Subject: Folding frame for a 16 litre spraying drone

We sell crop-spraying equipment through dealers and want our own eight-rotor folding frame, as a wired kit. Dealers add motors, battery, pump and nozzles, and repair machines in season. We expect 1,500 a year. Parts and assembly should cost us no more than 900 euros.

It carries 16 litres (16 kg) of spray. Take-off mass is 36 kg, of which battery and pump are 7 kg. The bare kit should weigh no more than 5.5 kg. It must survive a 3 g landing with a full tank, and daily sun, crop chemicals and washing down.

Each drive weighs 0.75 kg and gives 118 N at most. It clamps on a 30 mm round tube, is clocked by a 3 mm pin 14 mm from the tube's end, and puts the rotor's axis 61 mm past that end. Propellers are 23 inch; keep their discs 35 mm apart. The supply is 44.4 V. Each motor draws 14 A in hover and 50 A at peak.

The battery tray has four M5 bolts at 268 by 56 mm and a fifth 166 mm behind their centre. With its packs it needs 120 mm of height. The pump has four M5 bolts at 80 by 55 mm, and its suction fitting is G1/4.

One person must fold it in the field without tools and without unplugging motors. Folded and without drives, it must fit in 900 by 900 mm and 650 mm high, for a pickup bed. No wiring may hang where crops can catch it. A dealer must be able to change a broken arm without taking the hub apart.

We mill, turn, rout and bend metal, weld, paint and assemble. Regular suppliers cover castings, plastics, rubber, composite tube, electronics, springs and fasteners. We have no dust extraction for composites, so we don't cut them here.

---

**What eight rotors ask of the frame**

In hover each rotor lifts 36 x 9.81 / 8 = 44 N. The structure is sized for the peak of 118 N. In a 3 g landing each of four legs takes 36 x 9.81 x 3 / 4 = 265 N. Spray, battery and pump together weigh 23 x 9.81 = 225.6 N. A 23 inch propeller is 584 mm across, so neighbouring rotors must stand at least 619 mm apart.

**Four arms that fork, not eight that radiate**

Eight straight arms are the obvious layout. For discs 35 mm apart the rotors need a radius of 809 mm. Hinged 150 mm from the centre, each arm would be about 600 mm long. Swung sideways they reach far outside the 900 mm square, and folded down from a hub about 500 mm high they hit the ground. Each hinge would also carry 118 N x 0.66 m = 78 N m.

I use four fixed inner arms on the diagonals, each ending in a Y with two folding outer arms. The pivots stand 420 mm out along the inner arm and 31.5 mm to each side. An outer arm opens 39 degrees from the inner one and reaches 399 mm to its tip. The two rotors of a fork are then 628 mm apart, which leaves 44 mm between discs. The hinge moment falls to 118 N x 0.46 m = 54 N m. Folded, two arms lie side by side along each edge of a square of about 780 mm. One swings 100 degrees and its neighbour 92, and the inner one goes first.

**Tubes: where the mass limit bites**

Two rotors at peak bend an inner arm at its clamp's mouth with 236 N x 0.639 m = 151 N m. A 40 x 36 mm tube has a section modulus of 2,161 mm3, so it sees 70 MPa. The outer tube must be 30 mm outside. With a 28 mm bore it sees 118 N x 390 mm / 639 mm3 = 72 MPa at the mouth of its root.

Aluminium would bear that, but all arm, leg and skid tubes weigh 1.18 kg in carbon fibre and 2.12 kg in aluminium. They are bought in roll-wrapped carbon, rated at 500 MPa in bending, and the supplier cuts and drills them.

**A hinge that flight loads bypass**

The pivots are upright, so the folding hand works only against friction. A drive's 3.4 N m of droop presses on the two ends of the barrel, about 22 mm apart, with 155 N each. At a friction of 0.2 and a radius of 4 mm that is about 0.25 N m.

A side latch would leave the pivot to carry the flight bending. Its 0.05 mm of running play over a 33 mm barrel already gives 0.7 mm at the rotor, and wear adds to it. So the Y body and the arm root each carry half of a threaded plug, and a sleeve turned by hand closes over both. It seats on two cones about 38 mm apart, which take the bending as a couple of 54 N m / 0.038 m = 1.4 kN and remove the play. Four turns free the thread, and the sleeve then slides out along the tube.

Y bodies, roots and sleeves are PA6-GF30. Milling 8 roots and 8 sleeves a kit from metal doesn't suit the cost aim; moulding does. It asks for draft, cored walls and slides, and the bores that matter are machined afterwards. The sleeves' threads are cut on a lathe, which spares an unscrewing mould.

**The hub as two plates**

The clamps hold each inner tube over 68 mm between two plates 50 mm apart. Bending reaches the plates as a push and a pull in their planes: 159 N m at the clamp's feet / 52.5 mm = 3.0 kN. Four M4 screws share it, at 3,000 / (4 x 4 x 2.5) = 75 MPa of bearing.

Carbon sheet would be lighter, but the shop can't cut it, and the cost aim favours plates routed in house. They are 2.5 mm 7075-T6, cut to a lattice. The upper one has windows, through which plugs are reached. The lower one has pockets over a 0.8 mm skin, so that spray stays out.

The clamps are die-cast A380. If one rotor of a fork stops while the other is at peak, the clamp must hold 118 N x 0.314 m = 37 N m of roll. I estimate its grip at 80 N m, and a key screw clocks the tube. A red ASA canopy and skirt close the hub round rubber collars. ASA stands the sun.

**Leads inside the arms**

Each motor has a 12 AWG pair and a signal lead inside the tubes. At the hinge they wind onto a 23 mm drum in the arm root, so folding doesn't kink them. A coil in the outer tube holds 86 mm to spare. The fold takes 25 mm. With the arm open, the dealer can draw the plug, which lies 19 mm inside, over 60 mm past the tip. A rubber bush in the hub grips the leads and shuts the tube.

The power board, flight controller, power module and receiver sit in the hub. The board feeds eight XT60 sockets and fused outlets for pump and electronics. The motors' feed has no fuse, since a blown one would drop the aircraft.

**A tank that braces the legs**

The tank could hang from the hub. The legs would then be free for 463 mm below their sockets, and the landing load's cross component of 265 x sin 18.5 = 84 N would bend them with 39 N m, or 90 MPa. I bracket the tank to the legs halfway down. The free length is then 227 mm, the moment 19 N m and the stress 44 MPa in a 25 x 23 mm tube, as far as the tank holds the legs rigidly.

The tray's seats stand at 328 mm, the skirt's lowest points at 477 mm and the leg sockets' at 451 mm. That leaves the battery 149 mm between the sockets and about 123 mm under them. With the hub 15 mm lower, packs that reach under a socket would have only about 108 mm of the 120 mm they need. The tank is rotationally moulded HDPE, as a blow mould is a large outlay for 1,500 a year. Nine M5 and four M6 brass inserts cut their threads in closed pockets, so none of them pierces the wall. The caps are PP with fluoroelastomer gaskets.

**Building it, and changing an arm**

The lower plate gets its nuts, clamps, skirt and leg sockets. Two legs go in, the tank slides up them on its brackets, and the other two legs follow. Then come skids and board. The pinch screws are tightened with the tank in place, so the brackets settle to it as moulded. Each fork is built on the bench and slid into its clamp, and the upper plate, controller and canopy close the hub.

To change an arm, the dealer takes off the canopy, unplugs the leads at the controller and through the windows, removes one key screw, slackens two clamp screws and draws the arm out. The upper plate stays on.

**Check against the brief**

- Mass, 5.5 kg: missed. I estimate 6.3 kg with leads and electronics. With spray, battery, pump and drives that leaves 36 - 16 - 7 - 6 - 6.3 = 0.7 kg for nozzles and hoses, where the brief's figure would leave 1.5 kg. Thinner tubes would save part of the 0.8 kg but cost stiffness. Can you accept 6.3 kg?
- 16 litres: to be tested by filling.
- Folded size: met, about 780 mm square and 575 mm high, within 900 and 650 mm.
- Disc gap of 35 mm: met, 44 mm at the closest pair.
- Battery height of 120 mm: met between the leg sockets, with 149 mm. The 123 mm under them isn't sure: a tank moulded 1 mm narrow on each side sits 3 mm higher on the sloping legs. Its tolerance must be agreed with the moulder, or its seats lowered.
- Drive, tray, pump and G1/4 interfaces: met as drawn, with 3 mm holes 14 mm from the ends of 30 mm tubes, tray inserts at 268 by 56 mm and 166 mm behind, and a G1/4 outlet. The pump's bolts come out at 80 by 54.7 mm, which ordinary clearance holes take up. The tank shrinks in moulding, so the inserts' spacing must be measured.
- Folding without tools or unplugging: met for the frame. The room between folded arms with drives fitted, and one person's handling, are to be tested. A drive's axis comes within about 23 mm of the next tube and 13 mm of its drawn-back sleeve. If the drive's body needs more, the fold angles must change.
- No hanging motor wiring: met. Of the kit's leads, only the two for the battery run in the open, above the tank. The dealer must tie up those of pump and sensors.
- Arm change without taking the hub apart: met, with only the canopy off.
- Peak thrust: missed until the arm clamp is reshaped. The tubes hold with a factor of about 7 away from their bolt holes, but a sharp corner of the arm clamp is estimated to yield locally, and the moulded joints need a load test, with the nylon warm and moist. The tubes' strength at the holes must be calculated. A cracked clamp would drop the aircraft, so that corner must be rounded until it no longer yields or fatigues, with a radius still to be worked out.
- 3 g landing: missed until the leg socket is strengthened, and then to be tested. The tank is a soft brace, and the lower plate may see 176 MPa of its 503 MPa yield. A hard sideways landing may yield the leg socket at its slit. Its wall must be thickened there, by an amount still to be worked out.
- Supply: hover at 8 x 14 = 112 A is within the leads' mean limit of 130 A. The 400 A peak is met only briefly: the 8 AWG leads bear it for about 8 s, so the flight controller is set to allow it for 3 s. The power board's copper isn't specified yet and must be sized for both currents.
- Sun, chemicals and washing: to be tested.
- Cost, 900 euros at most: not costed. Parts and assembly must be priced before release. Moulded joints, in-house plates, stock tubes and the rotationally moulded tank serve it.

One more risk: a frame resonance lies near the rotors' speed in hover, about 67 Hz. With the hub 15 mm lower I estimate it at 74 Hz. The legs that raise the hub may bring it down to 66 Hz, if all the give is in their upper parts. It depends on the tank's stiffness and must be measured on the ground, before the first flight. If it does lie among the rotors' flying speeds, the frame must be stiffened or damped, which may add mass.

The model below doesn't have the rounded clamp corner, the thicker socket wall or any cure for the resonance yet. We can't release the frame until the clamp's corner, the leg socket, the resonance and the other open points are settled, you have answered on the mass, and the tests listed above are passed.

design.py (build123d, millimetres) builds the pieces and their assembly, and ends with product, the parts list, where each made piece names the folder of its shop programs. Its other words: bodies: what moves as one, the first standing still; joins: how the copies of a body hold; joints: a tree, each at 0 in the pose drawn; stops: copies that meet at the end of a range; cables: drawn only; order: each copy with the way it comes from, and how far; show: about six seconds of the product at work; carries: the load of its use; yearly: how many are made in a year; spec: the ratings, loads, sizes and flows of such a product; tools: tool points with their payload. Part 1 of 3:

FILE: design.py
"""Folding eight-rotor frame of a 16 L crop sprayer, as the kit is sold: without drives, battery and pump."""

import math
from functools import cache

from build123d import *


DRAFT = 1.0  # degrees, on moulded walls
LEAST_DRAFT = 0.6  # in bores and on faces that bear
CLEARANCE = {3: 3.4, 4: 4.5, 6: 6.6}  # screw holes
PITCH = {3: 0.5, 4: 0.7, 5: 0.8, 6: 1}
LEAD_IN, EDGE_BREAK = 0.5, 0.3
STRETCH = 0.4  # rubber and foam on a tube
PLUG_GRIP = 0.06  # how far the spring contacts, collet or ribs of a bought plug are drawn into their mate
PINCH_PLAY = 0.15  # of a tube in a slit fitting, before the screw is tightened

# Arms. The rear of the aircraft is -y.
ARM_Z = 517
ARM_ANGLES = (45, 135, 225, 315)
PIVOT_R, PIVOT_Y = 420, 31.5  # along the inner arm, and to each side of it
FORK, FOLD = 39, 105  # an open arm's angle to the inner arm, and its swing
REACH, ARM_OFFSET = 399, 9  # pivot to tip, and how far inboard of the pivot the tube's axis passes
INNER_D, INNER_BORE, INNER_START = 40, 36, 76
OUTER_D, OUTER_BORE = 30, 28  # 30 mm motor seat
TIP_HOLE_D, TIP_HOLE_BACK = 3, 14  # clocks the motor mount

# Y body: x along the inner arm from the line of the pivots
SOCKET_R, SOCKET_MOUTH, SOCKET_END = 24.4, -76, -14
SOCKET_LIP, SOCKET_EYE_D = 2.5, 33  # the shoulder that the tube stops on
RIM_R, RIM_W = 26.4, 4
TUBE_BOLTS, BOLT_SEAT_Z, BOLT_SEAT_D = (-61, -21), 25, 10.5
SPACER_D, BOLT_HOLE_D, SPACER_NIP = 7, 7.1, 0.1  # distance tubes round these bolts, bonded in with the tube
LOBE_R, CHEEK_NOSE, CHEEK_TAIL_Y = 15, 26, 17
CHEEK_IN, CHEEK_FLOOR, CHEEK_TOP, CHEEK_RIM = 16.6, 19.6, 23.2, 2.5
RIB_W, RIB_TOP = 2, 22.2
RIBS = (((-48, 12), (-12, 35)), ((-15, 9), (-10, 26)), ((8, 0), (1, 24)))
DISC_X, DISC_R, DIMPLE_R = 8, 8.5, 4
SIDE_WALL_INSET, BUTTRESS_ANGLE, BUTTRESS_GAP = 3, FORK + FOLD, 17  # the buttress is the folded stop
BRIDGE_X, BRIDGE_R, BRIDGE_CENTRE, BRIDGE_ARC, BRIDGE_WALL = 15.5, 16, 82, 31, 2.5
TUNNEL_KNEE_X = 19.8  # cable way between the hinges
POCKET_XS, POCKET_ZS, POCKET_FLOOR = ((-17.8, -9), (-23, -19.4), (-28.2, -24.6)), ((-18, -6.6), (-4.2, 4.2), (6.6, 18)), 12
FLANK_POCKET_X = (-66, -29.9)  # the flank is cored out down to the socket

# Hinge and lock: x along the outer arm from its pivot, +y the side that it folds to
BARREL_R, BARREL_Z, BARREL_PLAY, THRUST_Z, HUB_D = 15.5, 16, 0.5, 16.35, 14
NECK_START, NECK_END, ROOT_START, ROOT_SEAT, SHELL_END = 4, 23, 21, 22.5, 70
STOP_XS, BARREL_ARC = (14, 22), (60, -30)  # the flat of the root's flank that lies on the buttress, folded; where the barrel runs into the neck
ROOT_R, SHELL_R, SHELL_PLAY, SPLIT_GAP = 17.5, 20.2, 0.05, 0.3
CONE_L, CONE_ANGLE, TIP_BEVEL = 8, 10, (7.5, 5)  # the bevel is on the corners of the Y body's half shell
BASE_R, BASE_CONE, BASE_ANGLE, ROOT_COLLAR_X = 22.9, (25, 30), 4, 27  # a second cone, under the sleeve's mouth
THREAD_D, THREAD_PITCH, THREAD_START, THREAD_TURNS, THREAD_CREST, THREAD_ANGLE = 44.4, 5, 37, 3, 1.2, 60
THREAD_TIP_PLAY, THREAD_FLANK_PLAY = 0.25, 0.3
GLUE_GAP = 0.15
PIN_D, PIN_HOLE_D, ROOT_PIN_X, ROOT_PIN_L = 3, 3.1, 34, 6  # a dowel, bonded into one wall of the tube and clear of its bore
PASSAGE_R, PASSAGE_BACK_Y = 13.2, 13.5  # cable way through the root
DRUM_D, DRUM_OFFSET, DRUM_ANGLE = 23, 4.2, 115  # the leads wind onto this drum as the arm folds; it runs smoothly into the barrel
DRUM_CORING = ((0.3, 7.6), (0.3, 12.4), (-5, 12.2), (-9.2, 8.6), (-11.1, 3.6), (-10, -0.8), (-7.6, -3.8), (-5.4, -2.8), (-6.2, 1.6), (-4, 5.4))
ROOT_CORING, ROOT_WEB, ROOT_WALL = ((2.5, 12.4), (2.5, 8.5), (9, 0), (19.2, 0), (19.2, 14.4), (14.5, 14.4), (7.5, 10.6)), 4, 2.6
BUSH_D, BUSH_BORE, BUSH_PLAY, WASHER_SEAT_Z, WASHER = 8, 5.2, 0.05, 22, (10, 5.3, 1)

# Lock sleeve: z from its mouth
SLEEVE_AT, SLEEVE_L, SLEEVE_D = 24, 55, 50.2
SLEEVE_RIM_D, SLEEVE_RIM_W = 53, 3
SLEEVE_BORE = 41.4
SLEEVE_THREAD = (9, 29)  # from, to
RELIEF_W, RELIEF_PLAY, SLEEVE_NECK_Z = 7.5, 0.2, 48
BANDS, BAND_GROOVES, GROOVE_STEP, GROOVE_W, GROOVE_DEPTH = 6, 8, 4.6, 1.1, 0.5
CORING_R, CORING_W, CORING_DEPTH, CORING_ARC = 21.8, 2, 9, 84
RING_D, RING_T, RING_BORE, RING_CHAMFER, RING_SPIGOT = 52, 4.4, 30.6, 2.2, 2
RING_SCREWS, RING_SCREW_R, RING_SCREW_START, RING_SINK = 3, 21.2, 60, 1.2
RING_PILOT_D, RING_PILOT_DEPTH, RING_HOLE_D, RING_SINK_D = 1.8, 8, 2.5, 4.6
SLEEVE_TURNS = 9.5

# Canopy and skirt: z from the arms' axis, where they meet
SHELL_WALL, SHELL_DRAFT = 2.2, 1.5
END_Y, CORNER_R, SIDE_X, SIDE_BULGE = 136.5, 168, 141.5, 3
RIDGE_X, RIDGE_Y, RIDGE_BULGE, NOSE_X = 57, 131, 6, 86.5
SHOULDER_CORNERS, NOSE_BLEND = (9, 20, 14), 4  # radii at the ridge, the nose and the side
SHOULDER_CROWN, CHANNEL_CROWN = (61, 400, 635), (56, 400, 520)  # height, radius across, radius along
CHANNEL_HALF, CANOPY_EDGE = 80, 6.5
SKIRT_H, SKIRT_TUCK = 36, 3.5
LAP_H, LAP_PLAY = 2.5, 0.2
NOTCH_D = 46
NICK_X, NICK = 83, (4, 1.2)  # in the lower edge of each nose
LUG_W, LUG_DROP = 28, 4
LUG_T, LUG_WALL, LUG_R, LUG_BOSS_D, LUG_BORE, WEEP = 2.5, 2, 110.5, 11, 7, (2, 124, 8)  # each lug is a closed trough with a weep hole (d, x, y)
SHELF_T, SHELF_LAP, SHELF_PLAY = 1.6, 4, 0.5  # closes the gap between skirt and lower plate
LATCH_Z, LATCH_D, LATCH_CHAMFER = -24, 8, 0.6
LATCH_CATCH, LATCH_PLAY, LATCH_LEDGE = 1.5, 0.25, 2.4  # the ledge lies so far above the hole's middle
TONGUE_W, TONGUE_TIP, TONGUE_TOP = 16, 1.3, 37.8
TONGUE_LS, LUG_RIB_Z = (36, 31), -31.5  # front, rear: the front one meets the rear lug's rib, so the canopy only seats nose first
FINGER_LIP = (36, 3, 3)  # on the canopy's nose: wide, out, high
COLLAR_D, COLLAR_T, COLLAR_BACK_D, COLLAR_BACK_T = 55, 5, 50, 2

# Hub: all of it under the canopy
PLATE, PLATE_T, PLATE_GAP, PLATE_CORNER_R, PLATE_FILLET = 250, 2.5, 50, 158, 8
# An arm's clamp, x from the tube's end: it takes the bending over its whole length, and passes it to the plates as a push and a pull in their planes
CLAMP_D, CLAMP_L, CLAMP_PLAY, CLAMP_LIP, CLAMP_EYE_D = 44, 68, 0.1, 2, 38.4
CLAMP_XS, CLAMP_FOOT_Y, CLAMP_FOOT_D, CLAMP_GUSSET, CLAMP_HOLE_D = (10, 59), 17, 8.4, (14, 2), 4.3
CLAMP_TAP_DEPTH, CLAMP_DRILL_DEPTH = 8.6, 9.8
CLAMP_SCREW_D, CLAMP_SCREW_Y, CLAMP_EAR_Z, CLAMP_EAR_W, CLAMP_SLIT, CLAMP_WINDOW = 3, 24.5, 16, 8.4, 2.4, (26, 53, 14)
CLAMP_EAR_THREAD_Z = 9  # a lower ear is tapped so far below the slit's middle, and drilled clear beyond
CLAMP_ARCH_R, CLAMP_ARCH_W, CLAMP_ARCH_AT = 21, 7, (2.4, 2.4)  # an arched rib, centred at this y and z, leads each ear's pull over the crown
KEY_X, KEY_HOLE_D, KEY_HEAD_ROOM = 20, 4.1, 9  # a screw clocks the tube by its top wall, where there is little bending left in it
POST_R, POST_D, POST_TAP_DEPTH = 117, 6, 10
# Both plates are lattices: ribs on the lines of the board's posts, a square tie past the clamps' inner feet, and a rim.
# The cells between them are windows in the upper plate, and pockets in the lower one, which stays closed against the spray
PLATE_RIB_W, PLATE_SKIN, CELL_CORNER = 4, 0.8, 6
TIE_X, TIE_BEVEL_Y = 71, 41.5  # the tie's inner edge, and where it turns across the corner
BAY_XS, BAY_HALF = (82.5, 112), 71  # windows between tie and rim
CORNER_CELL_XS, CORNER_CELL_HALF = (114, 150), 10.5  # windows between a clamp's feet
BAY_POCKET_XS, SIDE_POCKET_END, FRONT_POCKET_YS = (80, 116), 44, (22, 76)  # pockets between tie and rim, clear of the leg sockets and the power module
REAR_POCKETS = ((116, -76, -54), (112, -30, 16), (98, 20, 76))  # outer edge and both sides of each, clear of grommet, post and glands
SIGNAL_DROP_R, SUPPLY_RISE_Y, FUSE_R = 58, 64, 38  # where leads pass the upper plate, and where the fuses lie
GROMMET_AT, GROMMET_D = (-42, -104), 16  # the way out for the pump's and the flow meter's leads
PRESS_NUT = (5.4, 1.4, 7.9, 2)  # shank and body: across, high
BUSH_CUP = (2, 10, 1.7, 2.5)  # a lead bush's flange, depth, wall and web
LEAD_GRIP = 0.3  # how much smaller than a lead its hole in that web is
LEAD_HOLES, LEAD_HOLE_D, LEAD_D = ((50, -110), (28, -110)), 12.2, 6  # 8 AWG, red and black
GLAND_D, GLAND_PITCH, GLAND_THREAD_L, GLAND_H, GLAND_NUT = 12, 1.5, 8, 22, (17, 5)  # M12 cable glands
LEAD_ARCH, LEAD_BOWS, LEAD_ENDS = 19, ((80, -110, 404), (90, -100, 392)), ((80, -110, 340), (103, -98, 346))
BOARD_CORNER = 2
BOARD_HALF, BOARD_FLAT, BOARD_T, BOARD_POST_H, BOARD_HOLE_XY, BOARD_HOLE_D = 46, 56, 3.6, 18, 21, 3.2
XT60_R, XT60_Y, XT60_PITCH, XT60_BODY, XT60_NOSE = 37, 9, 7.2, (9.5, 15.5, 8.2), (7.7, 13.8, 6.4)
XT30_R, XT30_PITCH, XT30_BODY, XT30_NOSE = 47.5, 5, (9.9, 9.9, 5.2), (6, 8.4, 3.8)
XT60_PLUS, XT30_PLUS = 1, -1  # the side, in y, of an angled socket's plus pin; the bevelled side is minus
SOCKET_HEEL = 1.85  # how far a board socket reaches behind its pins
XT60_HOLE_D, XT30_HOLE_D = 2.7, 1.9
TERMINALS, TERMINAL, TERMINAL_PINS, TERMINAL_PITCH, TERMINAL_HOLE_D = ((11, -8), (-11, -8)), (13, 13, 8), 5, 2.54, 1.6  # plus, minus; pins in a row
CABLE_LUG = (12, 1.5, 7, 11, 22)  # palm's width and thickness; barrel's diameter, start and end
HEADER_AT, HEADER, HEADER_PLUG = (-36, -6.5), (5.9, 4.5, 6), (4.7, 3.3, 6.9)  # JST PH, for the pump's switch
PAD, PAD_T, PAD_CORNER = (30, 40), 2, 3
CONTROLLER, POWER_MODULE, RECEIVER = (40, 54, 20), (53, 34, 14), (44, 30, 9)
POWER_MODULE_Y, RECEIVER_Y = 95, -76
SIGNAL_PLUG, SIGNAL_PLUG_IN, SIGNAL_PLUG_Z, SIGNAL_PITCH, SIGNAL_ROW = (14, 8, 2.6), 6, 6, 10, 7
WIRE_D, WIRE_Y, WIRE_Z, SIGNAL_D, SIGNAL_Z, STOWED_AT = 4, -14, 2.6, 2, 6.5, 372  # 12 AWG pairs, and where their plugs lie in the outer tubes
COIL_START, COIL_R, COIL_PITCH, COIL_TURNS = 140, 9.5, 48, 3  # the leads' spare length lies coiled in the outer tube

# Landing gear
LEG_X, LEG_Y, LEG_LEAN, LEG_D, LEG_BORE = 117, 75, 18.5, 25, 23
SKID_D, SKID_BORE, SKID_L = 16, 14, 526
CUSHION_D, CUSHION_L, CUSHION_YS = 32, 102, (-200, 0, 200)
SKID_CAP_D, SKID_CAP_L, SKID_CAP_END = 19, 14, 3
GRIP_D = 30  # over a leg's socket and its tee
EAR_R, EAR_OUT, EAR_T, SLIT_W = 4.2, 15.3, 9, 2  # a pinch screw passes close by the leg in deep ears, so that it pulls along the wall and doesn't bend it
EAR_CORE = (2.5, 2)  # pins that core the die-cast ears for the drill: across at the slit, and their draft
HIP_L, HIP_SEAT, HIP_EAR, HIP_SLIT, HIP_FLANGE_T, HIP_EYE_D = 36, 10, 29, 36, 6, 19  # the slit runs on through the flange, so that the socket can close on the leg
HIP_CROSS, HIP_BOSS_D, HIP_BOSS_Y = 20, 7, 17  # down the leg to the cross screw that clocks it and keeps it in
HIP_SCREWS, HIP_LUG_R, HIP_RELIEF_D, HIP_RELIEF_DEPTH = ((0, 22), (-23, 0), (0, -22)), 5, 9, 2.6
HIP_SPOT_D, HIP_SPOT_T = 10, 5  # spot faces for those screws, and the flange left under them
TEE_H, TEE_EAR, TEE_D, TEE_L = 31, 24, 21, 50
TEE_SEAT, TEE_WELL_Z = 12, 2.5
TEE_BOLT_Z, TEE_BRIDGE_W = 10, 6.4  # a bolt from below passes through the skid to a nut on a bridge in the well
BRACKET_D, BRACKET_H, BRACKET_EARS, BRACKET_LUG_W, BRACKET_LUG_T = GRIP_D, 20, (-5, 5), 14, 4.4
TANK_WASHER = (12, 6.4, 1.6)
HIP_GATE_X, BRACKET_GATE_X = -27.4, -40  # flats for the gates, parallel to the leg

# Tank: z from the floor
TANK_WALL, TANK_EDGE, TANK_RIM_R, TANK_TOP, TANK_BOTTOM = 3, 9, 3, 297, 112
TANK_SIDE = ((163, 297), (189, 217), (187.5, 187), (66, 127))  # x, z
TANK_END = ((187, 297), (196, 277), (148, 129), (60, 112))  # y, z
TANK_CORNER, TANK_CORNER_ANGLE = 231, 50
GROOVES = ((0, 12, 4), (51, 30, 5), (93, 26, 14))  # x, width, depth: strap grooves
GROOVE_REAR, GROOVE_FRONT, GROOVE_SLOPE = (-122, -104, -120), 92, 25
SADDLE_X, SADDLE, SADDLE_TOP, SADDLE_INSERT_Y = 134, (34, 88), 328, 28  # seats of the battery tray
LATCH_SEAT, LATCH_SEAT_DEPTH, LATCH_INSERT_Y = ((44, -138), (18, -206)), 4, -166
PUMP_SEAT_W, PUMP_SEAT_TOP, PUMP_SEAT_DEPTH, PUMP_INSERT_X, PUMP_INSERT_ZS = 112, 238, 13, 40, (199, 147)
LEDGE_Z, LEDGE_BACK, LEDGE_W, LEDGE_INSERT_X = 230, 158, 46, 167.5
FILLER_Y, FILLER_D, FILLER_BORE, OUTLET_D, OUTLET_BORE, NECK_H, NECK_BLEND = 138, 68, 56, 40, 28, 24, 2
NECK_PITCH, NECK_TURNS, NECK_THREAD_Z, NECK_RIDGE_H, NECK_CREST = 5, 2, -17.5, 2, 1  # z from the lip
CAP_WALL, CAP_SKIRT, CAP_DEPTH, CAP_RELIEF_W, CAP_PLAY, CAP_RIBS, CAP_RIB_R = 2.5, 3.5, 21, 7.5, 0.6, 12, 1.5
GASKET_T, GASKET_SQUEEZE, STRAINER_D, STRAINER_L = 2, 0.3, 22, 30
VENT_D, VENT_GRIP = 6, 0.6
PORT_D, PORT_CORE_D, PORT_PITCH, PORT_L, NIPPLE_L = 13.16, 11.4, 1.337, 15, 7  # G1/4
# Each insert cuts its own thread in a closed pocket, round which the wall runs unbroken. The rotational mould can't hold them as it fills
SEAT_INSERT = (5, 8, 1, 8, 0)  # inside thread, outside thread and its pitch, length in the wall, height of its collar
LEDGE_INSERT = (6, 10, 1.5, 10, 1.5)  # the four that carry the tank
INSERT_BITE, INSERT_ROOM, INSERT_COLLAR = 0.9, 1, 2  # the pocket is so much narrower and deeper, the collar so much wider

# Worked out
PLATE_Z = ARM_Z - PLATE_GAP / 2 - PLATE_T  # underside of the lower plate
SKID_Z = CUSHION_D / 2
LEG_SPAN = (PLATE_Z - SKID_Z) / math.cos(math.radians(LEG_LEAN))
BRACKET_Z = LEDGE_Z + LEDGE_INSERT[-1]  # underside of a bracket's lug
BRACKET_X = LEG_X + (PLATE_Z - BRACKET_Z) * math.tan(math.radians(LEG_LEAN))
INNER_L = PIVOT_R + SOCKET_END - INNER_START
INNER_BOLT_ZS = [INNER_L + x - SOCKET_END for x in TUBE_BOLTS]
OUTER_L = REACH - ROOT_SEAT
SPACER_L = 2 * BOLT_SEAT_Z - SPACER_NIP
LEG_L = LEG_SPAN - HIP_SEAT - TEE_SEAT
LEG_HOLE_Z = LEG_L + HIP_SEAT - HIP_CROSS
GRIP_BORE = LEG_D + PINCH_PLAY
CLAMP_BORE = INNER_D + CLAMP_PLAY
SHELF_Z = PLATE_Z - ARM_Z
BOARD_Z = BOARD_POST_H - PLATE_GAP / 2
FAR = 400  # beyond any piece

ON_BASE = (Align.CENTER, Align.CENTER, Align.MIN)
HANGING = (Align.CENTER, Align.CENTER, Align.MAX)
ALONG_X = Plane((0, 0, 0), x_dir=(0, 0, 1), z_dir=(1, 0, 0))
HINGE = Pos(0, PIVOT_Y) * Rot(0, 0, FORK)  # an outer arm's frame on the Y body
TUBE_AXIS = Pos(0, -ARM_OFFSET) * ALONG_X.location  # z along an outer tube, in its arm's frame
ROOT_PIN_AXIS = Pos(ROOT_PIN_X, -ARM_OFFSET) * Rot(-90, 0, 0)  # z out of the tube, in its arm's frame
FLIPS = (Rot(0, 0, 0), Rot(180, 0, 0))  # the two arms of one Y
LEAN = Rot(0, -LEG_LEAN, 0)  # z up a leg
HIP_PLACES = [Rot(0, 0, turn) * Pos(LEG_X, y) for turn in (0, 180) for y in (-LEG_Y, LEG_Y)]


def tan(degrees):
    return math.tan(math.radians(degrees))


def polar(radius, degrees):
    return Vector(radius, 0).rotate(Axis.Z, degrees)


def moved_in(corners, inset):
    """The corners of a counter-clockwise polygon whose sides are all moved in by inset."""
    points, result = [Vector(*corner) for corner in corners], []
    for before, here, after in zip(points[-1:] + points, points, points[1:] + points):
        a, b = ((end - start).normalized().rotate(Axis.Z, 90) for start, end in ((before, here), (here, after)))
        result.append(tuple(here + (a + b) * inset / (1 + a.dot(b)))[:2])
    return result


def outline(*corners):
    """A polygon through (x, y), or (x, y, radius) where the corner is rounded."""
    with BuildSketch() as sketch:
        Polygon(*[corner[:2] for corner in corners], align=None)
        for x, y, *radius in corners:
            if radius:
                fillet(sketch.vertices().sort_by_distance((x, y, 0))[0], radius[0])
    return sketch.sketch


def turned(*corners):
    """A solid of revolution about Z through (radius, z)."""
    with BuildPart() as solid:
        revolve(Plane.XZ * outline(*corners), Axis.Z)
    return solid.part


def rod(d, start, end, plane=Plane.XY):
    """A cylinder along the plane's normal."""
    return Solid.make_cylinder(d / 2, end - start, plane.offset(start))


def tube(d, bore, length):
    with BuildPart() as piece:
        Cylinder(d / 2, length, align=ON_BASE)
        Hole(bore / 2)
    return piece.part


@cache
def half_turn(root, outer, crest, pitch):
    """Half a turn of a right-hand thread about Z, from +X at z = 0; root and outer are radii."""
    inner = root - 0.3
    foot = crest / 2 + (outer - inner) * tan(THREAD_ANGLE / 2)
    with BuildPart() as ridge:
        with BuildLine():
            Helix(pitch, pitch / 2, inner)
        sweep(Plane.XZ * outline((inner, -foot), (outer, -crest / 2), (outer, crest / 2), (inner, foot)), is_frenet=True)
    return ridge.part


def half_turns(z, pitch, halves):
    """The places of a thread's half turns; number 0 starts at z."""
    return [Pos(0, 0, z + half * pitch / 2) * Rot(0, 0, 180 * half) for half in halves]


def box_corners(x0, x1, y0, y1):
    return (x0, y0), (x1, y0), (x1, y1), (x0, y1)


def rounded_box(x0, x1, y0, y1, radius):
    return outline(*[(*corner, radius) for corner in box_corners(x0, x1, y0, y1)])


# ---------------------------------------------------------------- canopy and skirt


def shoulder_plan(inset, tuck=0):
    """The right shoulder of the shell from above; tuck draws its long side in."""
    corner = CORNER_R * math.sqrt(2)
    front = ((SIDE_X - tuck, corner - SIDE_X + tuck), (NOSE_X, corner - NOSE_X), (RIDGE_X, RIDGE_Y))
    corners = moved_in([(x, -y) for x, y in front[::-1]] + list(front), inset)
    with BuildSketch() as plan:
        with BuildLine():
            Polyline(*corners[:3])
            ThreePointArc(corners[2], (corners[2][0] + SIDE_BULGE, 0), corners[3])
            Polyline(*corners[3:])
            ThreePointArc(corners[5], (corners[5][0] + RIDGE_BULGE, 0), corners[0])
        make_face()
        for (x, y), radius in zip(corners, (*SHOULDER_CORNERS, *SHOULDER_CORNERS[::-1])):
            fillet(plan.vertices().sort_by_distance((x, y, 0))[0], radius - inset)
    return plan.sketch


def shell_plan(inset, tuck=0):
    """The whole outline at the seam."""
    with BuildSketch() as plan:
        add(shoulder_plan(inset, tuck))
        mirror(about=Plane.YZ)
        Rectangle(2 * CHANNEL_HALF, 2 * (END_Y - inset))
        fillet([v for v in plan.vertices() if abs(abs(v.Y) - END_Y + inset) < 1e-4 and abs(v.X) < CHANNEL_HALF], NOSE_BLEND + inset)
    return plan.sketch


def crowned(plan, crown, inset):
    """A drafted block under a doubly curved roof, with its upper edge rounded."""
    height, across, along = (size - inset for size in crown)
    with BuildPart() as roof:
        with BuildSketch(Plane.XZ):
            with Locations((0, height - across)):
                Circle(across)
            with Locations((0, height - across / 4)):
                Rectangle(2 * across, across, mode=Mode.INTERSECT)
        revolve(roof.pending_faces[0].rotate(Axis((0, 0, height - along), (1, 0, 0)), -30), Axis((0, 0, height - along), (1, 0, 0)), 60)
    with BuildPart() as block:
        extrude(plan, amount=crown[0] + 1, taper=SHELL_DRAFT)
        add(roof.part, mode=Mode.INTERSECT)
        fillet(block.faces().sort_by(Axis.Z)[-1].edges(), CANOPY_EDGE - inset)
    return block.part


@cache
def canopy_body(inset):
    """Two raised shoulders with a channel between them, inset from the outer skin."""
    right = crowned(shoulder_plan(inset), SHOULDER_CROWN, inset)
    left = right.mirror(Plane.YZ)
    channel = crowned(outline(*[(x * CHANNEL_HALF, y * (END_Y - inset), NOSE_BLEND + CANOPY_EDGE) for x, y in ((1, 1), (-1, 1), (-1, -1), (1, -1))]), CHANNEL_CROWN, inset)
    with BuildPart() as body:
        add([channel, right, left])
        fillet([e for e in new_edges(channel, right, left, combined=body.part) if e.center().Z > 1], NOSE_BLEND + inset)
    return body.part


@cache
def skirt_body(inset):
    with BuildPart() as body:
        loft([shell_plan(inset), Pos(0, 0, -SKIRT_H) * shell_plan(inset + SKIRT_H * tan(SHELL_DRAFT), SKIRT_TUCK)], ruled=True)
    return body.part


def arm_notches():
    return [rod(NOTCH_D, PLATE_CORNER_R, CORNER_R + COLLAR_T, ALONG_X).rotate(Axis.Z, angle) for angle in ARM_ANGLES]


def end_wall(z):
    """The inside of the shell's end wall at height z."""
    return END_Y - SHELL_WALL - abs(z) * tan(SHELL_DRAFT)


def snap_tongue(length):
    """Hangs from the canopy's end wall; its button catches in the skirt's hole."""
    face = [(end_wall(z) - LAP_PLAY, z) for z in (0, -length)]
    top = TONGUE_TOP
    back = face[1][0] - TONGUE_TIP
    button, rise, ledge = end_wall(LATCH_Z) + LATCH_CATCH, LATCH_D / 2 - LAP_PLAY, LATCH_Z + LATCH_LEDGE - LATCH_PLAY
    with BuildPart() as pip:
        extrude(Plane.YZ * outline((back, LATCH_Z - 2 * rise), (button, LATCH_Z + LEAD_IN), (button, ledge), (back, ledge)), amount=rise, both=True)
        add(rod(2 * rise, back + TONGUE_TIP / 2, button, Plane((0, 0, LATCH_Z), z_dir=(0, 1, 0))), mode=Mode.INTERSECT)
    with BuildPart() as tongue:
        root = (face[0][0], LAP_H + LAP_PLAY), (face[0][0] + SHELL_WALL / 2, LAP_H + LAP_PLAY), (end_wall(top) + SHELL_WALL / 2, top - CANOPY_EDGE / 2)
        extrude(Plane.YZ * outline(face[1], face[0], *root, (back - (top + length) * tan(LEAST_DRAFT), top), (back, -length)), amount=TONGUE_W, both=True)
        extrude(Plane.XZ * outline((-TONGUE_W / 2, -length, 3), (TONGUE_W / 2, -length, 3), (TONGUE_W / 2 + 2, top), (-TONGUE_W / 2 - 2, top)), amount=FAR, both=True, mode=Mode.INTERSECT)
        add(pip.part)
    return tongue.part


def snap_tongues():
    return [snap_tongue(length).rotate(Axis.Z, angle) for length, angle in zip(TONGUE_LS, (0, 180))]


def finger_lip():
    """A finger lifts the nose by it while a pen holds that button in; the gap then gives a hold for the rear."""
    wide, out, high = FINGER_LIP
    with BuildPart() as lip:
        extrude(rounded_box(-wide / 2, wide / 2, END_Y - 3 * out, END_Y + out, out - LEAD_IN), amount=high, taper=3 * SHELL_DRAFT)
        split(bisect_by=Plane((0, END_Y - LEAD_IN, 0), z_dir=(0, 1, 0)))
    return lip.part


def canopy_rebate():
    """The room for the skirt's lip."""
    return Solid.extrude(shell_plan(SHELL_WALL / 2).face(), (0, 0, LAP_H + LAP_PLAY))


@cache
def make_canopy():
    with BuildPart() as canopy:
        add(canopy_body(0))
        add(canopy_body(SHELL_WALL), mode=Mode.SUBTRACT)
        add([canopy_rebate(), *arm_notches()], mode=Mode.SUBTRACT)
        add([*snap_tongues(), finger_lip()])
    return canopy.part


def lug_bores():
    """The screw wells under the skirt's four bosses."""
    seat, floor = SHELF_Z - LUG_T, -SKIRT_H - LUG_DROP
    well = turned((0, floor), (LUG_BORE / 2, floor), (LUG_BORE / 2 - 0.2, seat), (CLEARANCE[3] / 2, seat), (CLEARANCE[3] / 2, SHELF_Z), (0, SHELF_Z))
    return [Pos(polar(POST_R, angle - 45)) * well for angle in ARM_ANGLES]


def lug_troughs(inset):
    """The four troughs under the shelf, inset from their outer skin; the snap tongues hang in two of them."""
    troughs, depth = [], SKIRT_H + LUG_DROP + SHELF_Z - (LUG_T if inset else 0)
    for angle, wall in zip(ARM_ANGLES, 2 * (SIDE_X + SIDE_BULGE - SKIRT_TUCK - LEAD_IN, END_Y)):
        edge, inner, half = wall - SKIRT_H * tan(SHELL_DRAFT) - LAP_PLAY / 2 - inset, LUG_R + inset, LUG_W / 2 - inset
        with BuildPart() as trough:
            extrude(Pos(0, 0, SHELF_Z) * outline((edge, -half), (edge, half), (inner, half, 5 - inset), (inner, -half, 5 - inset)), amount=-depth, taper=DRAFT)
        troughs.append(trough.part.rotate(Axis.Z, angle - 45))
    return troughs


def between_lugs():
    """The middle of the skirt, which the mould's core fills: it gives the troughs' inner ends their draft."""
    with BuildPart() as room:
        extrude(Pos(0, 0, SHELF_Z) * octagon(LUG_R + LEAD_IN, LUG_R + LUG_W, PLATE_FILLET), amount=-SKIRT_H - LUG_DROP - SHELF_Z, taper=DRAFT)
    return room.part


def latch_hole():
    """Round outside, where a pen pushes the button in, with a flat ledge inside."""
    wall, r = end_wall(LATCH_Z), LATCH_D / 2
    mouth = wall + SHELL_WALL - LATCH_CHAMFER
    with BuildPart() as hole:
        add(Plane((0, 0, LATCH_Z), z_dir=(0, 1, 0)) * turned((0, wall - LEAD_IN), (r, wall - LEAD_IN), (r, mouth), (r + 1, mouth + 1), (r + 1, FAR), (0, FAR)))
        with Locations((0, wall, LATCH_Z + LATCH_LEDGE)):
            Box(LATCH_D, 2 * LATCH_CATCH, LATCH_D, align=ON_BASE, mode=Mode.SUBTRACT)
    return hole.part


@cache
def make_skirt():
    foot, under, floor = SHELL_WALL + SKIRT_H * tan(SHELL_DRAFT), SHELF_Z - SHELF_T, LUG_T - SKIRT_H - LUG_DROP
    with BuildPart() as room:
        add(skirt_body(SHELL_WALL))
        split(bisect_by=Plane.XY.offset(SHELF_Z))
    with BuildSketch(Plane.XY.offset(under)) as opening:  # the shelf laps under the plate, and goes round the leg sockets
        add(octagon(PLATE / 2 - SHELF_LAP, PLATE_CORNER_R - SHELF_LAP, PLATE_FILLET))
        add([hip * offset(hip_flange(), SHELF_PLAY, mode=Mode.PRIVATE) for hip in HIP_PLACES])
    with BuildPart() as skirt:
        add(skirt_body(0))
        add(room.part, mode=Mode.SUBTRACT)
        loft([Pos(0, 0, z) * shell_plan(foot + (SKIRT_H + z) * tan(DRAFT), SKIRT_TUCK) for z in (-SKIRT_H, under)], ruled=True, mode=Mode.SUBTRACT)
        extrude(opening.sketch, amount=SHELF_T, dir=(0, 0, 1), mode=Mode.SUBTRACT)
        with BuildSketch():  # lip inside the canopy
            add(shell_plan(SHELL_WALL / 2 + LAP_PLAY))
            add(shell_plan(SHELL_WALL), mode=Mode.SUBTRACT)
        extrude(amount=LAP_H)
        add(lug_troughs(0))
        add([*lug_troughs(LUG_WALL), between_lugs()], mode=Mode.SUBTRACT)
        with BuildSketch(Plane.XY.offset(floor)):
            with PolarLocations(POST_R, 4):
                Circle(LUG_BOSS_D / 2)
        extrude(amount=SHELF_Z - floor, taper=DRAFT)
        extrude(Pos(0, 0, floor) * outline(*box_corners(-LUG_WALL / 2, LUG_WALL / 2, LUG_WALL - END_Y, -POST_R)), amount=LUG_RIB_Z - floor, taper=DRAFT)
        add(lug_bores() + arm_notches(), mode=Mode.SUBTRACT)
        with PolarLocations(0, 4), Locations((*WEEP[1:], floor)):
            Cylinder(WEEP[0] / 2, LUG_T, align=HANGING, mode=Mode.SUBTRACT)
        with PolarLocations(0, 2):
            add(latch_hole(), mode=Mode.SUBTRACT)
            with Locations((NICK_X, END_Y + NICK[0] * 2, -SKIRT_H), (-NICK_X, END_Y + NICK[0] * 2, -SKIRT_H)):
                Box(NICK[0], 4 * NICK[0], NICK[1], align=ON_BASE, mode=Mode.SUBTRACT)
    return skirt.part


def make_arm_collar():
    """A grommet round the inner tube; z = 0 is the outside of the shell."""
    bore, groove = (INNER_D - STRETCH) / 2, -SHELL_WALL - COLLAR_BACK_D / 2 * tan(SHELL_DRAFT)
    with BuildPart() as collar:
        profile = outline((bore, groove - COLLAR_BACK_T), (COLLAR_BACK_D / 2, groove - COLLAR_BACK_T, 1), (COLLAR_BACK_D / 2, groove), (NOTCH_D / 2, groove), (NOTCH_D / 2, 0), (COLLAR_D / 2, 0), (COLLAR_D / 2, COLLAR_T, COLLAR_T - 1), (bore, COLLAR_T, 1))
        revolve(Plane.XZ * profile, Axis.Z)
    return collar.part


# ---------------------------------------------------------------- arms


def make_inner_tube():
    """Along z from its end in the hub; x is up."""
    with BuildPart() as piece:
        add(tube(INNER_D, INNER_BORE, INNER_L))
        with Locations(*[Plane.YZ.shift_origin((0, 0, z)) for z in INNER_BOLT_ZS]):
            Cylinder(BOLT_HOLE_D / 2, 2 * INNER_D, mode=Mode.SUBTRACT)
        with Locations(Plane.YZ.shift_origin((0, 0, KEY_X))):
            Cylinder(KEY_HOLE_D / 2, INNER_D, align=ON_BASE, mode=Mode.SUBTRACT)
    return piece.part


def make_outer_tube():
    """Along z from its end in the root; x is up."""
    with BuildPart() as piece:
        add(tube(OUTER_D, OUTER_BORE, OUTER_L))
        with Locations(Plane.YZ.shift_origin((0, 0, OUTER_L - TIP_HOLE_BACK))):
            Cylinder(TIP_HOLE_D / 2, 2 * OUTER_D, mode=Mode.SUBTRACT)
        with Locations(Plane.XZ.shift_origin((0, 0, ROOT_PIN_X - ROOT_SEAT))):
            Cylinder(PIN_HOLE_D / 2, OUTER_D, align=ON_BASE, mode=Mode.SUBTRACT)
    return piece.part


def base_cone_r(x):
    return BASE_R - (x - BASE_CONE[0]) * tan(BASE_ANGLE)


def split_face(side):
    return Plane((0, -side * SPLIT_GAP / 2, 0), z_dir=(0, -side, 0))


@cache
def threaded_half(side, start):
    """Half of the threaded, cone-tipped plug that the sleeve closes over: side -1 is the Y body's, +1 the root's."""
    tip, phase = SHELL_R - CONE_L * tan(CONE_ANGLE), (1 + side) / 4
    with BuildPart() as half:
        add(turned((0, start), (SHELL_R, start), (SHELL_R, SHELL_END - CONE_L), (tip, SHELL_END), (0, SHELL_END)).rotate(Axis.Z, 90 * side))
        for turn in range(THREAD_TURNS):
            with Locations(Pos(0, 0, THREAD_START + (turn + phase) * THREAD_PITCH) * Rot(0, 0, 360 * phase)):
                add(half_turn(SHELL_R, THREAD_D / 2, THREAD_CREST, THREAD_PITCH))
        split(bisect_by=split_face(side))
    return TUBE_AXIS * half.part


def base_half(side, start):
    """Half of that plug's thicker base. With a cone at each end, the sleeve takes the bending as a couple, and the pivot takes none."""
    near, far = BASE_CONE
    with BuildPart() as half:
        seat = [(base_cone_r(max(x, near)), x) for x in sorted({start, max(start, near), far})]
        add(turned((0, start), *seat, (SHELL_R - LEAD_IN, far + LEAD_IN), (0, far + LEAD_IN)).rotate(Axis.Z, 90 * side))
        split(bisect_by=split_face(side))
    return TUBE_AXIS * half.part


def cheek_plan():
    """A cheek from above: two lobes round the pivots, an arc between them and two tangents to the socket."""
    tail, pivot = Vector(SOCKET_MOUTH + RIM_W / 2, CHEEK_TAIL_Y), Vector(0, PIVOT_Y)
    bow = (CHEEK_NOSE**2 + PIVOT_Y**2 - LOBE_R**2) / (2 * (CHEEK_NOSE - LOBE_R))
    front = pivot + (pivot - Vector(CHEEK_NOSE - bow, 0)).normalized() * LOBE_R
    side = pivot + polar(LOBE_R, cheek_side_angle() + 90)
    with BuildSketch() as plan:
        with BuildLine():
            Line((tail.X, -tail.Y), (side.X, -side.Y))
            ThreePointArc((side.X, -side.Y), (0, -PIVOT_Y - LOBE_R), (front.X, -front.Y))
            ThreePointArc((front.X, -front.Y), (CHEEK_NOSE, 0), front)
            ThreePointArc(front, (0, PIVOT_Y + LOBE_R), side)
            Polyline(side, tail, (tail.X, -tail.Y))
        make_face()
    return plan.sketch


def cheek_side_angle():
    run, rise = -SOCKET_MOUTH - RIM_W / 2, PIVOT_Y - CHEEK_TAIL_Y
    return math.degrees(math.atan2(rise, run) + math.asin(LOBE_R / math.hypot(run, rise)))


def between_cheeks(plan):
    """The plan as a room between the cheeks, which open a little toward +y for the mould's slide."""
    height = [(y, CHEEK_IN + (y - PIVOT_Y) * tan(LEAST_DRAFT)) for y in (0, FAR)]
    with BuildPart() as room:
        extrude(plan, amount=CHEEK_TOP, both=True)
        extrude(Plane.YZ * outline(*height, *[(y, -z) for y, z in height[::-1]]), amount=FAR, both=True, mode=Mode.INTERSECT)
    return room.part


def swing_plan(reach):
    """Where a root swings: from its seat in the half shell to the ribbed buttress."""
    pivot = Vector(0, PIVOT_Y)
    seat, heel = pivot + polar(ARM_OFFSET + SPLIT_GAP / 2, FORK - 90), pivot + polar(BUTTRESS_GAP, BUTTRESS_ANGLE + 90)
    with BuildSketch() as plan:
        Polygon(seat, seat + polar(reach, FORK), pivot + polar(reach, 90), heel + polar(reach, BUTTRESS_ANGLE), heel, align=None)
    return plan.sketch


@cache
def flank_room():
    """The recess under the cheeks' side edges."""
    angle = cheek_side_angle()
    start = Vector(0, PIVOT_Y) + polar(LOBE_R - SIDE_WALL_INSET, angle + 90)
    tail = start + polar((SOCKET_MOUTH - start.X) / math.cos(math.radians(angle)), angle)
    return between_cheeks(outline((start.X, start.Y), (start.X, FAR / 4), (tail.X, FAR / 4), (tail.X, tail.Y)))


@cache
def side_pockets():
    """Coring in buttress and flank; the socket is their floor."""
    with BuildPart() as pockets:
        with BuildSketch(Plane.XZ.offset(-POCKET_FLOOR)):
            add([rounded_box(*xs, *zs, 0.6) for xs in (*POCKET_XS, FLANK_POCKET_X) for zs in POCKET_ZS])
        extrude(amount=-PIVOT_Y, taper=-LEAST_DRAFT)
        add(between_cheeks(outline(*box_corners(-FAR, FAR, 1, FAR))), mode=Mode.INTERSECT)
    return pockets.part

@cache
def root_rooms():
    """What a side slide leaves hollow on +y: room for barrel and neck, the half shell and the cable tunnel."""
    seat, nose, back = 2 * (ROOT_R + SHELL_PLAY), BRIDGE_X + BRIDGE_R - BRIDGE_WALL, SOCKET_END + SOCKET_LIP + LEAD_IN
    with BuildSketch() as barrel:
        with Locations((0, PIVOT_Y)):
            Circle(BARREL_R + BARREL_PLAY)
            Rectangle(2 * (BARREL_R + BARREL_PLAY), LOBE_R, align=(Align.CENTER, Align.MIN))
    with BuildPart() as neck:
        add(HINGE * TUBE_AXIS * rod(seat, NECK_START - BARREL_PLAY, NECK_END))
        add(between_cheeks(outline(*box_corners(-FAR, FAR, 1, FAR))), mode=Mode.INTERSECT)
    with BuildPart() as tunnel:
        top = CHEEK_IN + 1
        section = outline((back, -top), (TUNNEL_KNEE_X, -top), (nose, -4, 8), (nose, 4, 8), (TUNNEL_KNEE_X, top), (back, top))
        extrude(Plane.XZ * section, amount=-PIVOT_Y - LOBE_R, taper=-LEAST_DRAFT)
        add(between_cheeks(outline(*box_corners(-FAR, FAR, 0, FAR))), mode=Mode.INTERSECT)
    return between_cheeks(barrel.sketch), neck.part, HINGE * TUBE_AXIS * rod(seat, ROOT_START, SHELL_END + 1), tunnel.part


def tip_bevel():
    """What is taken off the corners of a half shell's tip, from above."""
    (long, deep), face = TIP_BEVEL, -ARM_OFFSET - SPLIT_GAP / 2
    return outline((SHELL_END - 2 * long, face + deep), (SHELL_END + long, face - 2 * deep), (SHELL_END + long, face + deep))


def socket_bore(stock=0):
    """The inner tube's socket; as moulded, stock is left at its bottom for the boring head."""
    r, eye, end = (INNER_D + GLUE_GAP) / 2, SOCKET_EYE_D / 2, SOCKET_END + SOCKET_LIP + 1
    return ALONG_X * turned((0, SOCKET_MOUTH), (r + LEAD_IN, SOCKET_MOUTH), (r, SOCKET_MOUTH + LEAD_IN), (r - stock, SOCKET_END), (eye + LEAD_IN, SOCKET_END), (eye, end), (0, end))


@cache
def y_moulding():
    """The Y body before its socket and holes are cut."""
    with BuildSketch() as ribs:
        for start, end in RIBS:
            for y in (1, -1):
                SlotArc(Edge.make_line((start[0], y * start[1]), (end[0], y * end[1])), RIB_W)
        with Locations((DISC_X, 0)):
            Circle(DISC_R)
        with Locations((0, PIVOT_Y), (0, -PIVOT_Y)):
            Circle(LOBE_R - 1.5)
    with BuildSketch() as recess:
        add(cheek_plan())
        offset(amount=-CHEEK_RIM, kind=Kind.INTERSECTION)
    with BuildPart() as cheeks:
        extrude(cheek_plan(), amount=CHEEK_TOP, taper=DRAFT)
        fillet(cheeks.faces().sort_by(Axis.Z)[-1].edges().sort_by(Axis.X)[1:], 0.8)
        extrude(Pos(0, 0, RIB_TOP) * recess.sketch, amount=CHEEK_TOP, mode=Mode.SUBTRACT)
        extrude(Pos(0, 0, CHEEK_FLOOR) * (recess.sketch - ribs.sketch), amount=CHEEK_TOP, mode=Mode.SUBTRACT)
        with Locations((DISC_X, 0, RIB_TOP)):
            Hole(DIMPLE_R, 1)
        with Locations((0, PIVOT_Y, CHEEK_TOP), (0, -PIVOT_Y, CHEEK_TOP)):
            Hole(WASHER[0] / 2 + LEAD_IN, CHEEK_TOP - WASHER_SEAT_Z)
        mirror(about=Plane.XY)
    with BuildPart() as bridge:  # the saddle between the half shells
        centre = Axis((BRIDGE_CENTRE, 0, 0), (0, 0, 1))
        section = Face(Wire.make_circle(BRIDGE_R, Plane.XZ.shift_origin((BRIDGE_X, 0, 0))))
        revolve(section.rotate(centre, -BRIDGE_ARC), centre, 2 * BRIDGE_ARC)
    with BuildPart() as bases:
        add([flip * HINGE * base_half(-1, NECK_START) for flip in FLIPS])
        extrude(offset(cheek_plan(), -CHEEK_RIM / 2, kind=Kind.INTERSECTION, mode=Mode.PRIVATE), amount=CHEEK_TOP, both=True, mode=Mode.SUBTRACT)
    end, rim = SOCKET_END + SOCKET_LIP, SOCKET_MOUTH + RIM_W
    with BuildPart() as body:
        add([cheeks.part, bridge.part])
        for room in (flank_room(), between_cheeks(swing_plan(3 * LOBE_R)), side_pockets()):
            add([flip * room for flip in FLIPS], mode=Mode.SUBTRACT)
        add(ALONG_X * turned((0, SOCKET_MOUTH), (RIM_R, SOCKET_MOUTH, 0.8), (RIM_R, rim - LEAD_IN, 0.8), (SOCKET_R, rim), (SOCKET_R, end, 3.2), (0, end)))
        with BuildSketch():
            with Locations(*[(x, 0) for x in TUBE_BOLTS]):
                Circle(BOLT_SEAT_D / 2 + BOLT_SEAT_Z * tan(DRAFT))
        extrude(amount=BOLT_SEAT_Z, taper=DRAFT, both=True)
        add([flip * HINGE * threaded_half(-1, NECK_START - 2) for flip in FLIPS])
        add(bases.part)
        for room in root_rooms():
            add([flip * room for flip in FLIPS], mode=Mode.SUBTRACT)
        for flip in FLIPS:
            extrude(flip * HINGE * tip_bevel(), amount=CHEEK_TOP, both=True, mode=Mode.SUBTRACT)
    return body.part


@cache
def make_y_body():
    with BuildPart() as body:
        add(y_moulding())
        add(socket_bore(), mode=Mode.SUBTRACT)
        with Locations(*[(x, 0) for x in TUBE_BOLTS]):
            Hole(BOLT_HOLE_D / 2)
        with Locations((0, PIVOT_Y), (0, -PIVOT_Y)):
            Hole(BUSH_D / 2)
    return body.part


def root_passages():
    """The cable way, as two cores leave it that meet at the drum: from the tube's side, and from the back."""
    centre, inboard = polar(DRUM_OFFSET, DRUM_ANGLE), -ARM_OFFSET - PASSAGE_R
    with BuildPart() as front:
        add(TUBE_AXIS * turned((0, centre.X), (PASSAGE_R, centre.X), (PASSAGE_R + ROOT_SEAT * tan(DRAFT), ROOT_SEAT), (0, ROOT_SEAT)))
        with BuildSketch():  # on this side the drum runs out into the pivot's hub
            SlotCenterPoint((centre.X, 0), (0, 0), DRUM_D - 2 * centre.Y)
        extrude(amount=BARREL_Z, both=True, mode=Mode.SUBTRACT)
    with BuildPart() as back:
        extrude(Plane.YZ.offset(centre.X) * rounded_box(inboard, PASSAGE_BACK_Y, -PASSAGE_R + 0.2, PASSAGE_R - 0.2, 3), amount=-BARREL_R - 1 - centre.X, taper=-DRAFT)
        add(Pos(centre) * rod(DRUM_D, -BARREL_Z, BARREL_Z), mode=Mode.SUBTRACT)
    return front.part, back.part


def root_bore(stock=0):
    """The outer tube's socket; as moulded, stock is left at its bottom for the boring head."""
    r = (OUTER_D + GLUE_GAP) / 2
    return TUBE_AXIS * turned((0, ROOT_SEAT), (r - stock, ROOT_SEAT), (r, SHELL_END - LEAD_IN), (r + LEAD_IN / 2, SHELL_END), (0, SHELL_END))


@cache
def root_moulding():
    """The arm root before its socket and pivot are cut."""
    knee, toe = (Vector(x, BUTTRESS_GAP) for x in STOP_XS)
    flank, chin = (polar(BARREL_R, angle) for angle in BARREL_ARC)
    with BuildPart() as neck:
        add(TUBE_AXIS * turned((0, NECK_START), (ROOT_R - 1.5, NECK_START), (ROOT_R - 0.2, NECK_START + 3), (ROOT_R - 0.2, NECK_END), (0, NECK_END)))
        Box(FAR, FAR, 2 * BARREL_Z, mode=Mode.INTERSECT)
    with BuildPart() as coring:
        extrude(Pos(0, 0, BARREL_Z) * outline(*[(*corner, 1) for corner in ROOT_CORING]), amount=ROOT_WEB / 2 - BARREL_Z, taper=DRAFT)
        add(TUBE_AXIS * rod(2 * (PASSAGE_R + ROOT_WALL), 0, ROOT_SEAT), mode=Mode.SUBTRACT)
        extrude(Pos(0, 0, THRUST_Z) * outline(*[(*corner, 1) for corner in DRUM_CORING]), amount=ROOT_WEB / 2 - THRUST_Z, taper=DRAFT)
        mirror(about=Plane.XY)
    with BuildPart() as root:
        with BuildSketch() as plan:
            with BuildLine():
                Polyline(chin, (toe.X, chin.Y), toe, knee, flank)
                ThreePointArc(flank, (-BARREL_R, 0), chin)
            make_face()
            fillet(plan.vertices().sort_by_distance(flank)[0], ROOT_WALL)
        extrude(amount=BARREL_Z, taper=DRAFT, both=True)
        Cylinder(HUB_D / 2, 2 * THRUST_Z)
        add([neck.part, threaded_half(1, ROOT_START), base_half(1, ROOT_COLLAR_X)])
        add(TUBE_AXIS * turned((0, ROOT_START + 1), (ROOT_R - 2, ROOT_START + 1), (ROOT_R, ROOT_START + 1.5), (ROOT_R, SHELL_END), (0, SHELL_END)))
        add(root_passages(), mode=Mode.SUBTRACT)
        add(coring.part, mode=Mode.SUBTRACT)
    return root.part


@cache
def make_arm_root():
    with BuildPart() as root:
        add(root_moulding())
        add(root_bore(), mode=Mode.SUBTRACT)
        Hole(BUSH_D / 2)
        with Locations(ROOT_PIN_AXIS):
            Cylinder(PIN_HOLE_D / 2, OUTER_D, align=ON_BASE, mode=Mode.SUBTRACT)
    return root.part


def make_pivot_bush():
    """The pivot bolt clamps this tube between its washers, and the root turns on it."""
    with BuildPart() as bush:
        Cylinder((BUSH_D - BUSH_PLAY) / 2, 2 * WASHER_SEAT_Z)
        chamfer(bush.edges().filter_by(GeomType.CIRCLE), EDGE_BREAK)
        Hole(BUSH_BORE / 2)
    return bush.part


def make_bolt_spacer():
    """A tube bolt bears on this tube instead of crushing the carbon."""
    with BuildPart() as spacer:
        Cylinder(SPACER_D / 2, SPACER_L)
        chamfer(spacer.edges().filter_by(GeomType.CIRCLE), EDGE_BREAK)
        Hole(BUSH_BORE / 2)
    return spacer.part


def sleeve_neck_r():
    return SHELL_R - (SLEEVE_NECK_Z + SLEEVE_AT - SHELL_END + CONE_L) * tan(CONE_ANGLE)


@cache
def sleeve_moulding():
    """The lock sleeve before its thread is cut."""
    slope, cone = tan(LEAST_DRAFT), SHELL_END - CONE_L - SLEEVE_AT
    outer = [SLEEVE_D / 2 - z * slope for z in (0, SLEEVE_L)]
    start, mouth = SLEEVE_THREAD[0], base_cone_r(SLEEVE_AT)
    cone_top = SLEEVE_BORE / 2 - (cone - 1 - start) * slope
    with BuildPart() as sleeve:
        add(turned((mouth + LEAD_IN, 0), (SLEEVE_RIM_D / 2, 0, 0.8), (SLEEVE_RIM_D / 2 - 0.1, SLEEVE_RIM_W, 0.8), (outer[0], SLEEVE_RIM_W), (outer[1], SLEEVE_L),
                   (sleeve_neck_r() + LEAD_IN, SLEEVE_L), (sleeve_neck_r(), SLEEVE_NECK_Z), (cone_top, cone - (cone_top - SHELL_R) / tan(CONE_ANGLE)),
                   (SLEEVE_BORE / 2, start), (base_cone_r(SLEEVE_AT + start - 1), start - 1), (base_cone_r(SLEEVE_AT + LEAD_IN), LEAD_IN)))
        half = GROOVE_W / 2
        ends = [Pos(r, 0, z) * outline((-GROOVE_DEPTH, 0), (GROOVE_DEPTH, -2 * half), (GROOVE_DEPTH, 2 * half)) for r, z in zip(outer, (SLEEVE_RIM_W + 1, SLEEVE_L))]
        groove = Solid.make_loft([end.wire() for end in ends], ruled=True)
        add([groove.rotate(Axis.Z, band * 360 / BANDS + (k - (BAND_GROOVES - 1) / 2) * GROOVE_STEP) for band in range(BANDS) for k in range(BAND_GROOVES)], mode=Mode.SUBTRACT)
        with BuildSketch(Plane.XY.offset(SLEEVE_L)):
            with PolarLocations(0, RING_SCREWS, RING_SCREW_START + 180 / RING_SCREWS):
                SlotArc(Edge.make_circle(CORING_R, start_angle=-CORING_ARC / 2, end_angle=CORING_ARC / 2), CORING_W)
        extrude(amount=-CORING_DEPTH, taper=DRAFT, mode=Mode.SUBTRACT)
        with Locations((0, 0, SLEEVE_L)), PolarLocations(RING_SCREW_R, RING_SCREWS, RING_SCREW_START):
            Hole(RING_PILOT_D / 2, RING_PILOT_DEPTH)
    return sleeve.part


SLEEVE_GROOVE_R = THREAD_D / 2 + THREAD_TIP_PLAY
SLEEVE_GROOVE_W = THREAD_CREST + THREAD_FLANK_PLAY - 2 * THREAD_TIP_PLAY * tan(THREAD_ANGLE / 2)
SLEEVE_GROOVE_Z = THREAD_START - SLEEVE_AT + THREAD_FLANK_PLAY / 2 - 0.02  # drawn up on the loaded flank


@cache
def make_lock_sleeve():
    """The thread is turned after moulding, for want of an unscrewing core"""
    end = SLEEVE_THREAD[1]
    with BuildPart() as sleeve:
        add(sleeve_moulding())
        add(rod(2 * SLEEVE_GROOVE_R + RELIEF_PLAY, end, end + RELIEF_W), mode=Mode.SUBTRACT)
        for place in half_turns(SLEEVE_GROOVE_Z, THREAD_PITCH, range(-4, 8)):
            add(place * half_turn(SHELL_R, SLEEVE_GROOVE_R, SLEEVE_GROOVE_W, THREAD_PITCH), mode=Mode.SUBTRACT)
    return sleeve.part


def make_sleeve_ring():
    """Closes the sleeve's end and guides it on the tube; z = 0 is the sleeve's end face."""
    spigot, r = sleeve_neck_r() + LEAD_IN - 0.2, RING_BORE / 2
    with BuildPart() as ring:
        add(turned((r + LEAD_IN, -RING_SPIGOT), (spigot - 0.2, -RING_SPIGOT), (spigot, 0), (RING_D / 2, 0), (RING_D / 2 - 0.05, RING_T - RING_CHAMFER),
                   (RING_D / 2 - RING_CHAMFER, RING_T), (r + 0.3, RING_T), (r, 0)))
        with Locations((0, 0, RING_T)), PolarLocations(RING_SCREW_R, RING_SCREWS, RING_SCREW_START):
            CounterBoreHole(RING_HOLE_D / 2, RING_SINK_D / 2, RING_SINK)
    return ring.part


# ---------------------------------------------------------------- landing gear


def make_leg():
    with BuildPart() as leg:
        add(tube(LEG_D, LEG_BORE, LEG_L))
        with Locations(Plane.XZ.shift_origin((0, 0, LEG_HOLE_Z))):
            Cylinder(PIN_HOLE_D / 2, GRIP_D, mode=Mode.SUBTRACT)
    return leg.part


def make_skid():
    with BuildPart() as skid:
        add(tube(SKID_D, SKID_BORE, SKID_L))
        with Locations(*[Plane.XZ.shift_origin((0, 0, SKID_L / 2 + y)) for y in (-LEG_Y, LEG_Y)]):
            Cylinder(PIN_HOLE_D / 2, TEE_D, mode=Mode.SUBTRACT)
    return skid.part


def make_cushion():
    return tube(CUSHION_D, SKID_D - STRETCH, CUSHION_L)


def make_skid_cap():
    """z = 0 is the end of the skid."""
    r, bore, mouth = SKID_CAP_D / 2, (SKID_D - STRETCH) / 2, SKID_CAP_END - SKID_CAP_L
    return turned((0, 0), (bore, 0), (bore, mouth), (r, mouth), (r, SKID_CAP_END, 2), (0, SKID_CAP_END))


def pinch_ears(*heights):
    """Ears on the +x side of a grip round Z, with a screw along y at each height."""
    low, high = min(heights) - EAR_R, max(heights) + EAR_R
    with BuildPart() as ears:
        plan = outline((LEG_D / 4, low), (EAR_OUT + EAR_R, low, EAR_R - 0.2), (EAR_OUT + EAR_R, high, EAR_R - 0.2), (LEG_D / 4, high))
        extrude(Plane.XZ * plan, amount=EAR_T + SLIT_W / 2, taper=2 * DRAFT, both=True)
    return ears.part


def pinch_holes(*heights):
    return [rod(CLEARANCE[3], -EAR_T - SLIT_W, EAR_T + SLIT_W, Plane.XZ.shift_origin((EAR_OUT, 0, z))) for z in heights]


def pinch_cores(d, draft, *heights):
    """A pin from each half of the mould; they meet in the slit, d across."""
    reach = EAR_T + SLIT_W
    root = d / 2 + reach * tan(draft)
    pins = turned((0, -reach), (root, -reach), (d / 2, 0), (root, reach), (0, reach))
    return [Plane.XZ.shift_origin((EAR_OUT, 0, z)) * pins for z in heights]


def pinch_slit(end, mouth):
    """The slit between the ears; it widens toward its mouth."""
    wide = SLIT_W / 2 + abs(end - mouth) * tan(LEAST_DRAFT) / 2
    narrow = SLIT_W - wide
    with BuildPart() as slit:
        extrude(Plane.YZ * outline((-narrow, end), (narrow, end), (wide, mouth), (-wide, mouth)), amount=2 * EAR_OUT, dir=(1, 0, 0))
    return slit.part


def gate_flat(x):
    return Plane(LEAN * Plane.YZ.offset(x).location)


def hip_core(stock=0):
    """The bore of a leg socket; stock is left for the boring head."""
    r = GRIP_BORE / 2
    return LEAN * turned((0, -HIP_L), (r + LEAD_IN, -HIP_L), (r - stock / 2, LEAD_IN - HIP_L), (r - stock, -HIP_SEAT), (HIP_EYE_D / 2 + LEAD_IN, -HIP_SEAT), (HIP_EYE_D / 2, HIP_FLANGE_T), (0, HIP_FLANGE_T))


def hip_reliefs():
    """Room for the head of a clamp's screw, whichever side it lies on."""
    head = polar(INNER_START + CLAMP_XS[1], ARM_ANGLES[0]) + polar(CLAMP_FOOT_Y, ARM_ANGLES[0] - 90) - Vector(LEG_X, LEG_Y)
    relief = turned((0, -HIP_RELIEF_DEPTH), (HIP_RELIEF_D / 2 - HIP_RELIEF_DEPTH * tan(LEG_LEAN + 5), -HIP_RELIEF_DEPTH), (HIP_RELIEF_D / 2, 0), (0, 0))
    return [Pos(head.X, side * head.Y) * relief for side in (1, -1)]


def hip_flange():
    (_, y), (x, _), _ = HIP_SCREWS
    return outline((GRIP_D / 2 + 4, 0, GRIP_D / 2 - 3), (0, y + 2 * HIP_LUG_R - 1, HIP_LUG_R), (x - 2 * HIP_LUG_R + 2, 0, HIP_LUG_R), (0, -y - 2 * HIP_LUG_R + 1, HIP_LUG_R))


HIP_CROSS_AXIS = LEAN * Pos(0, 0, -HIP_CROSS) * Rot(90, 0, 0)  # z toward the screw's head
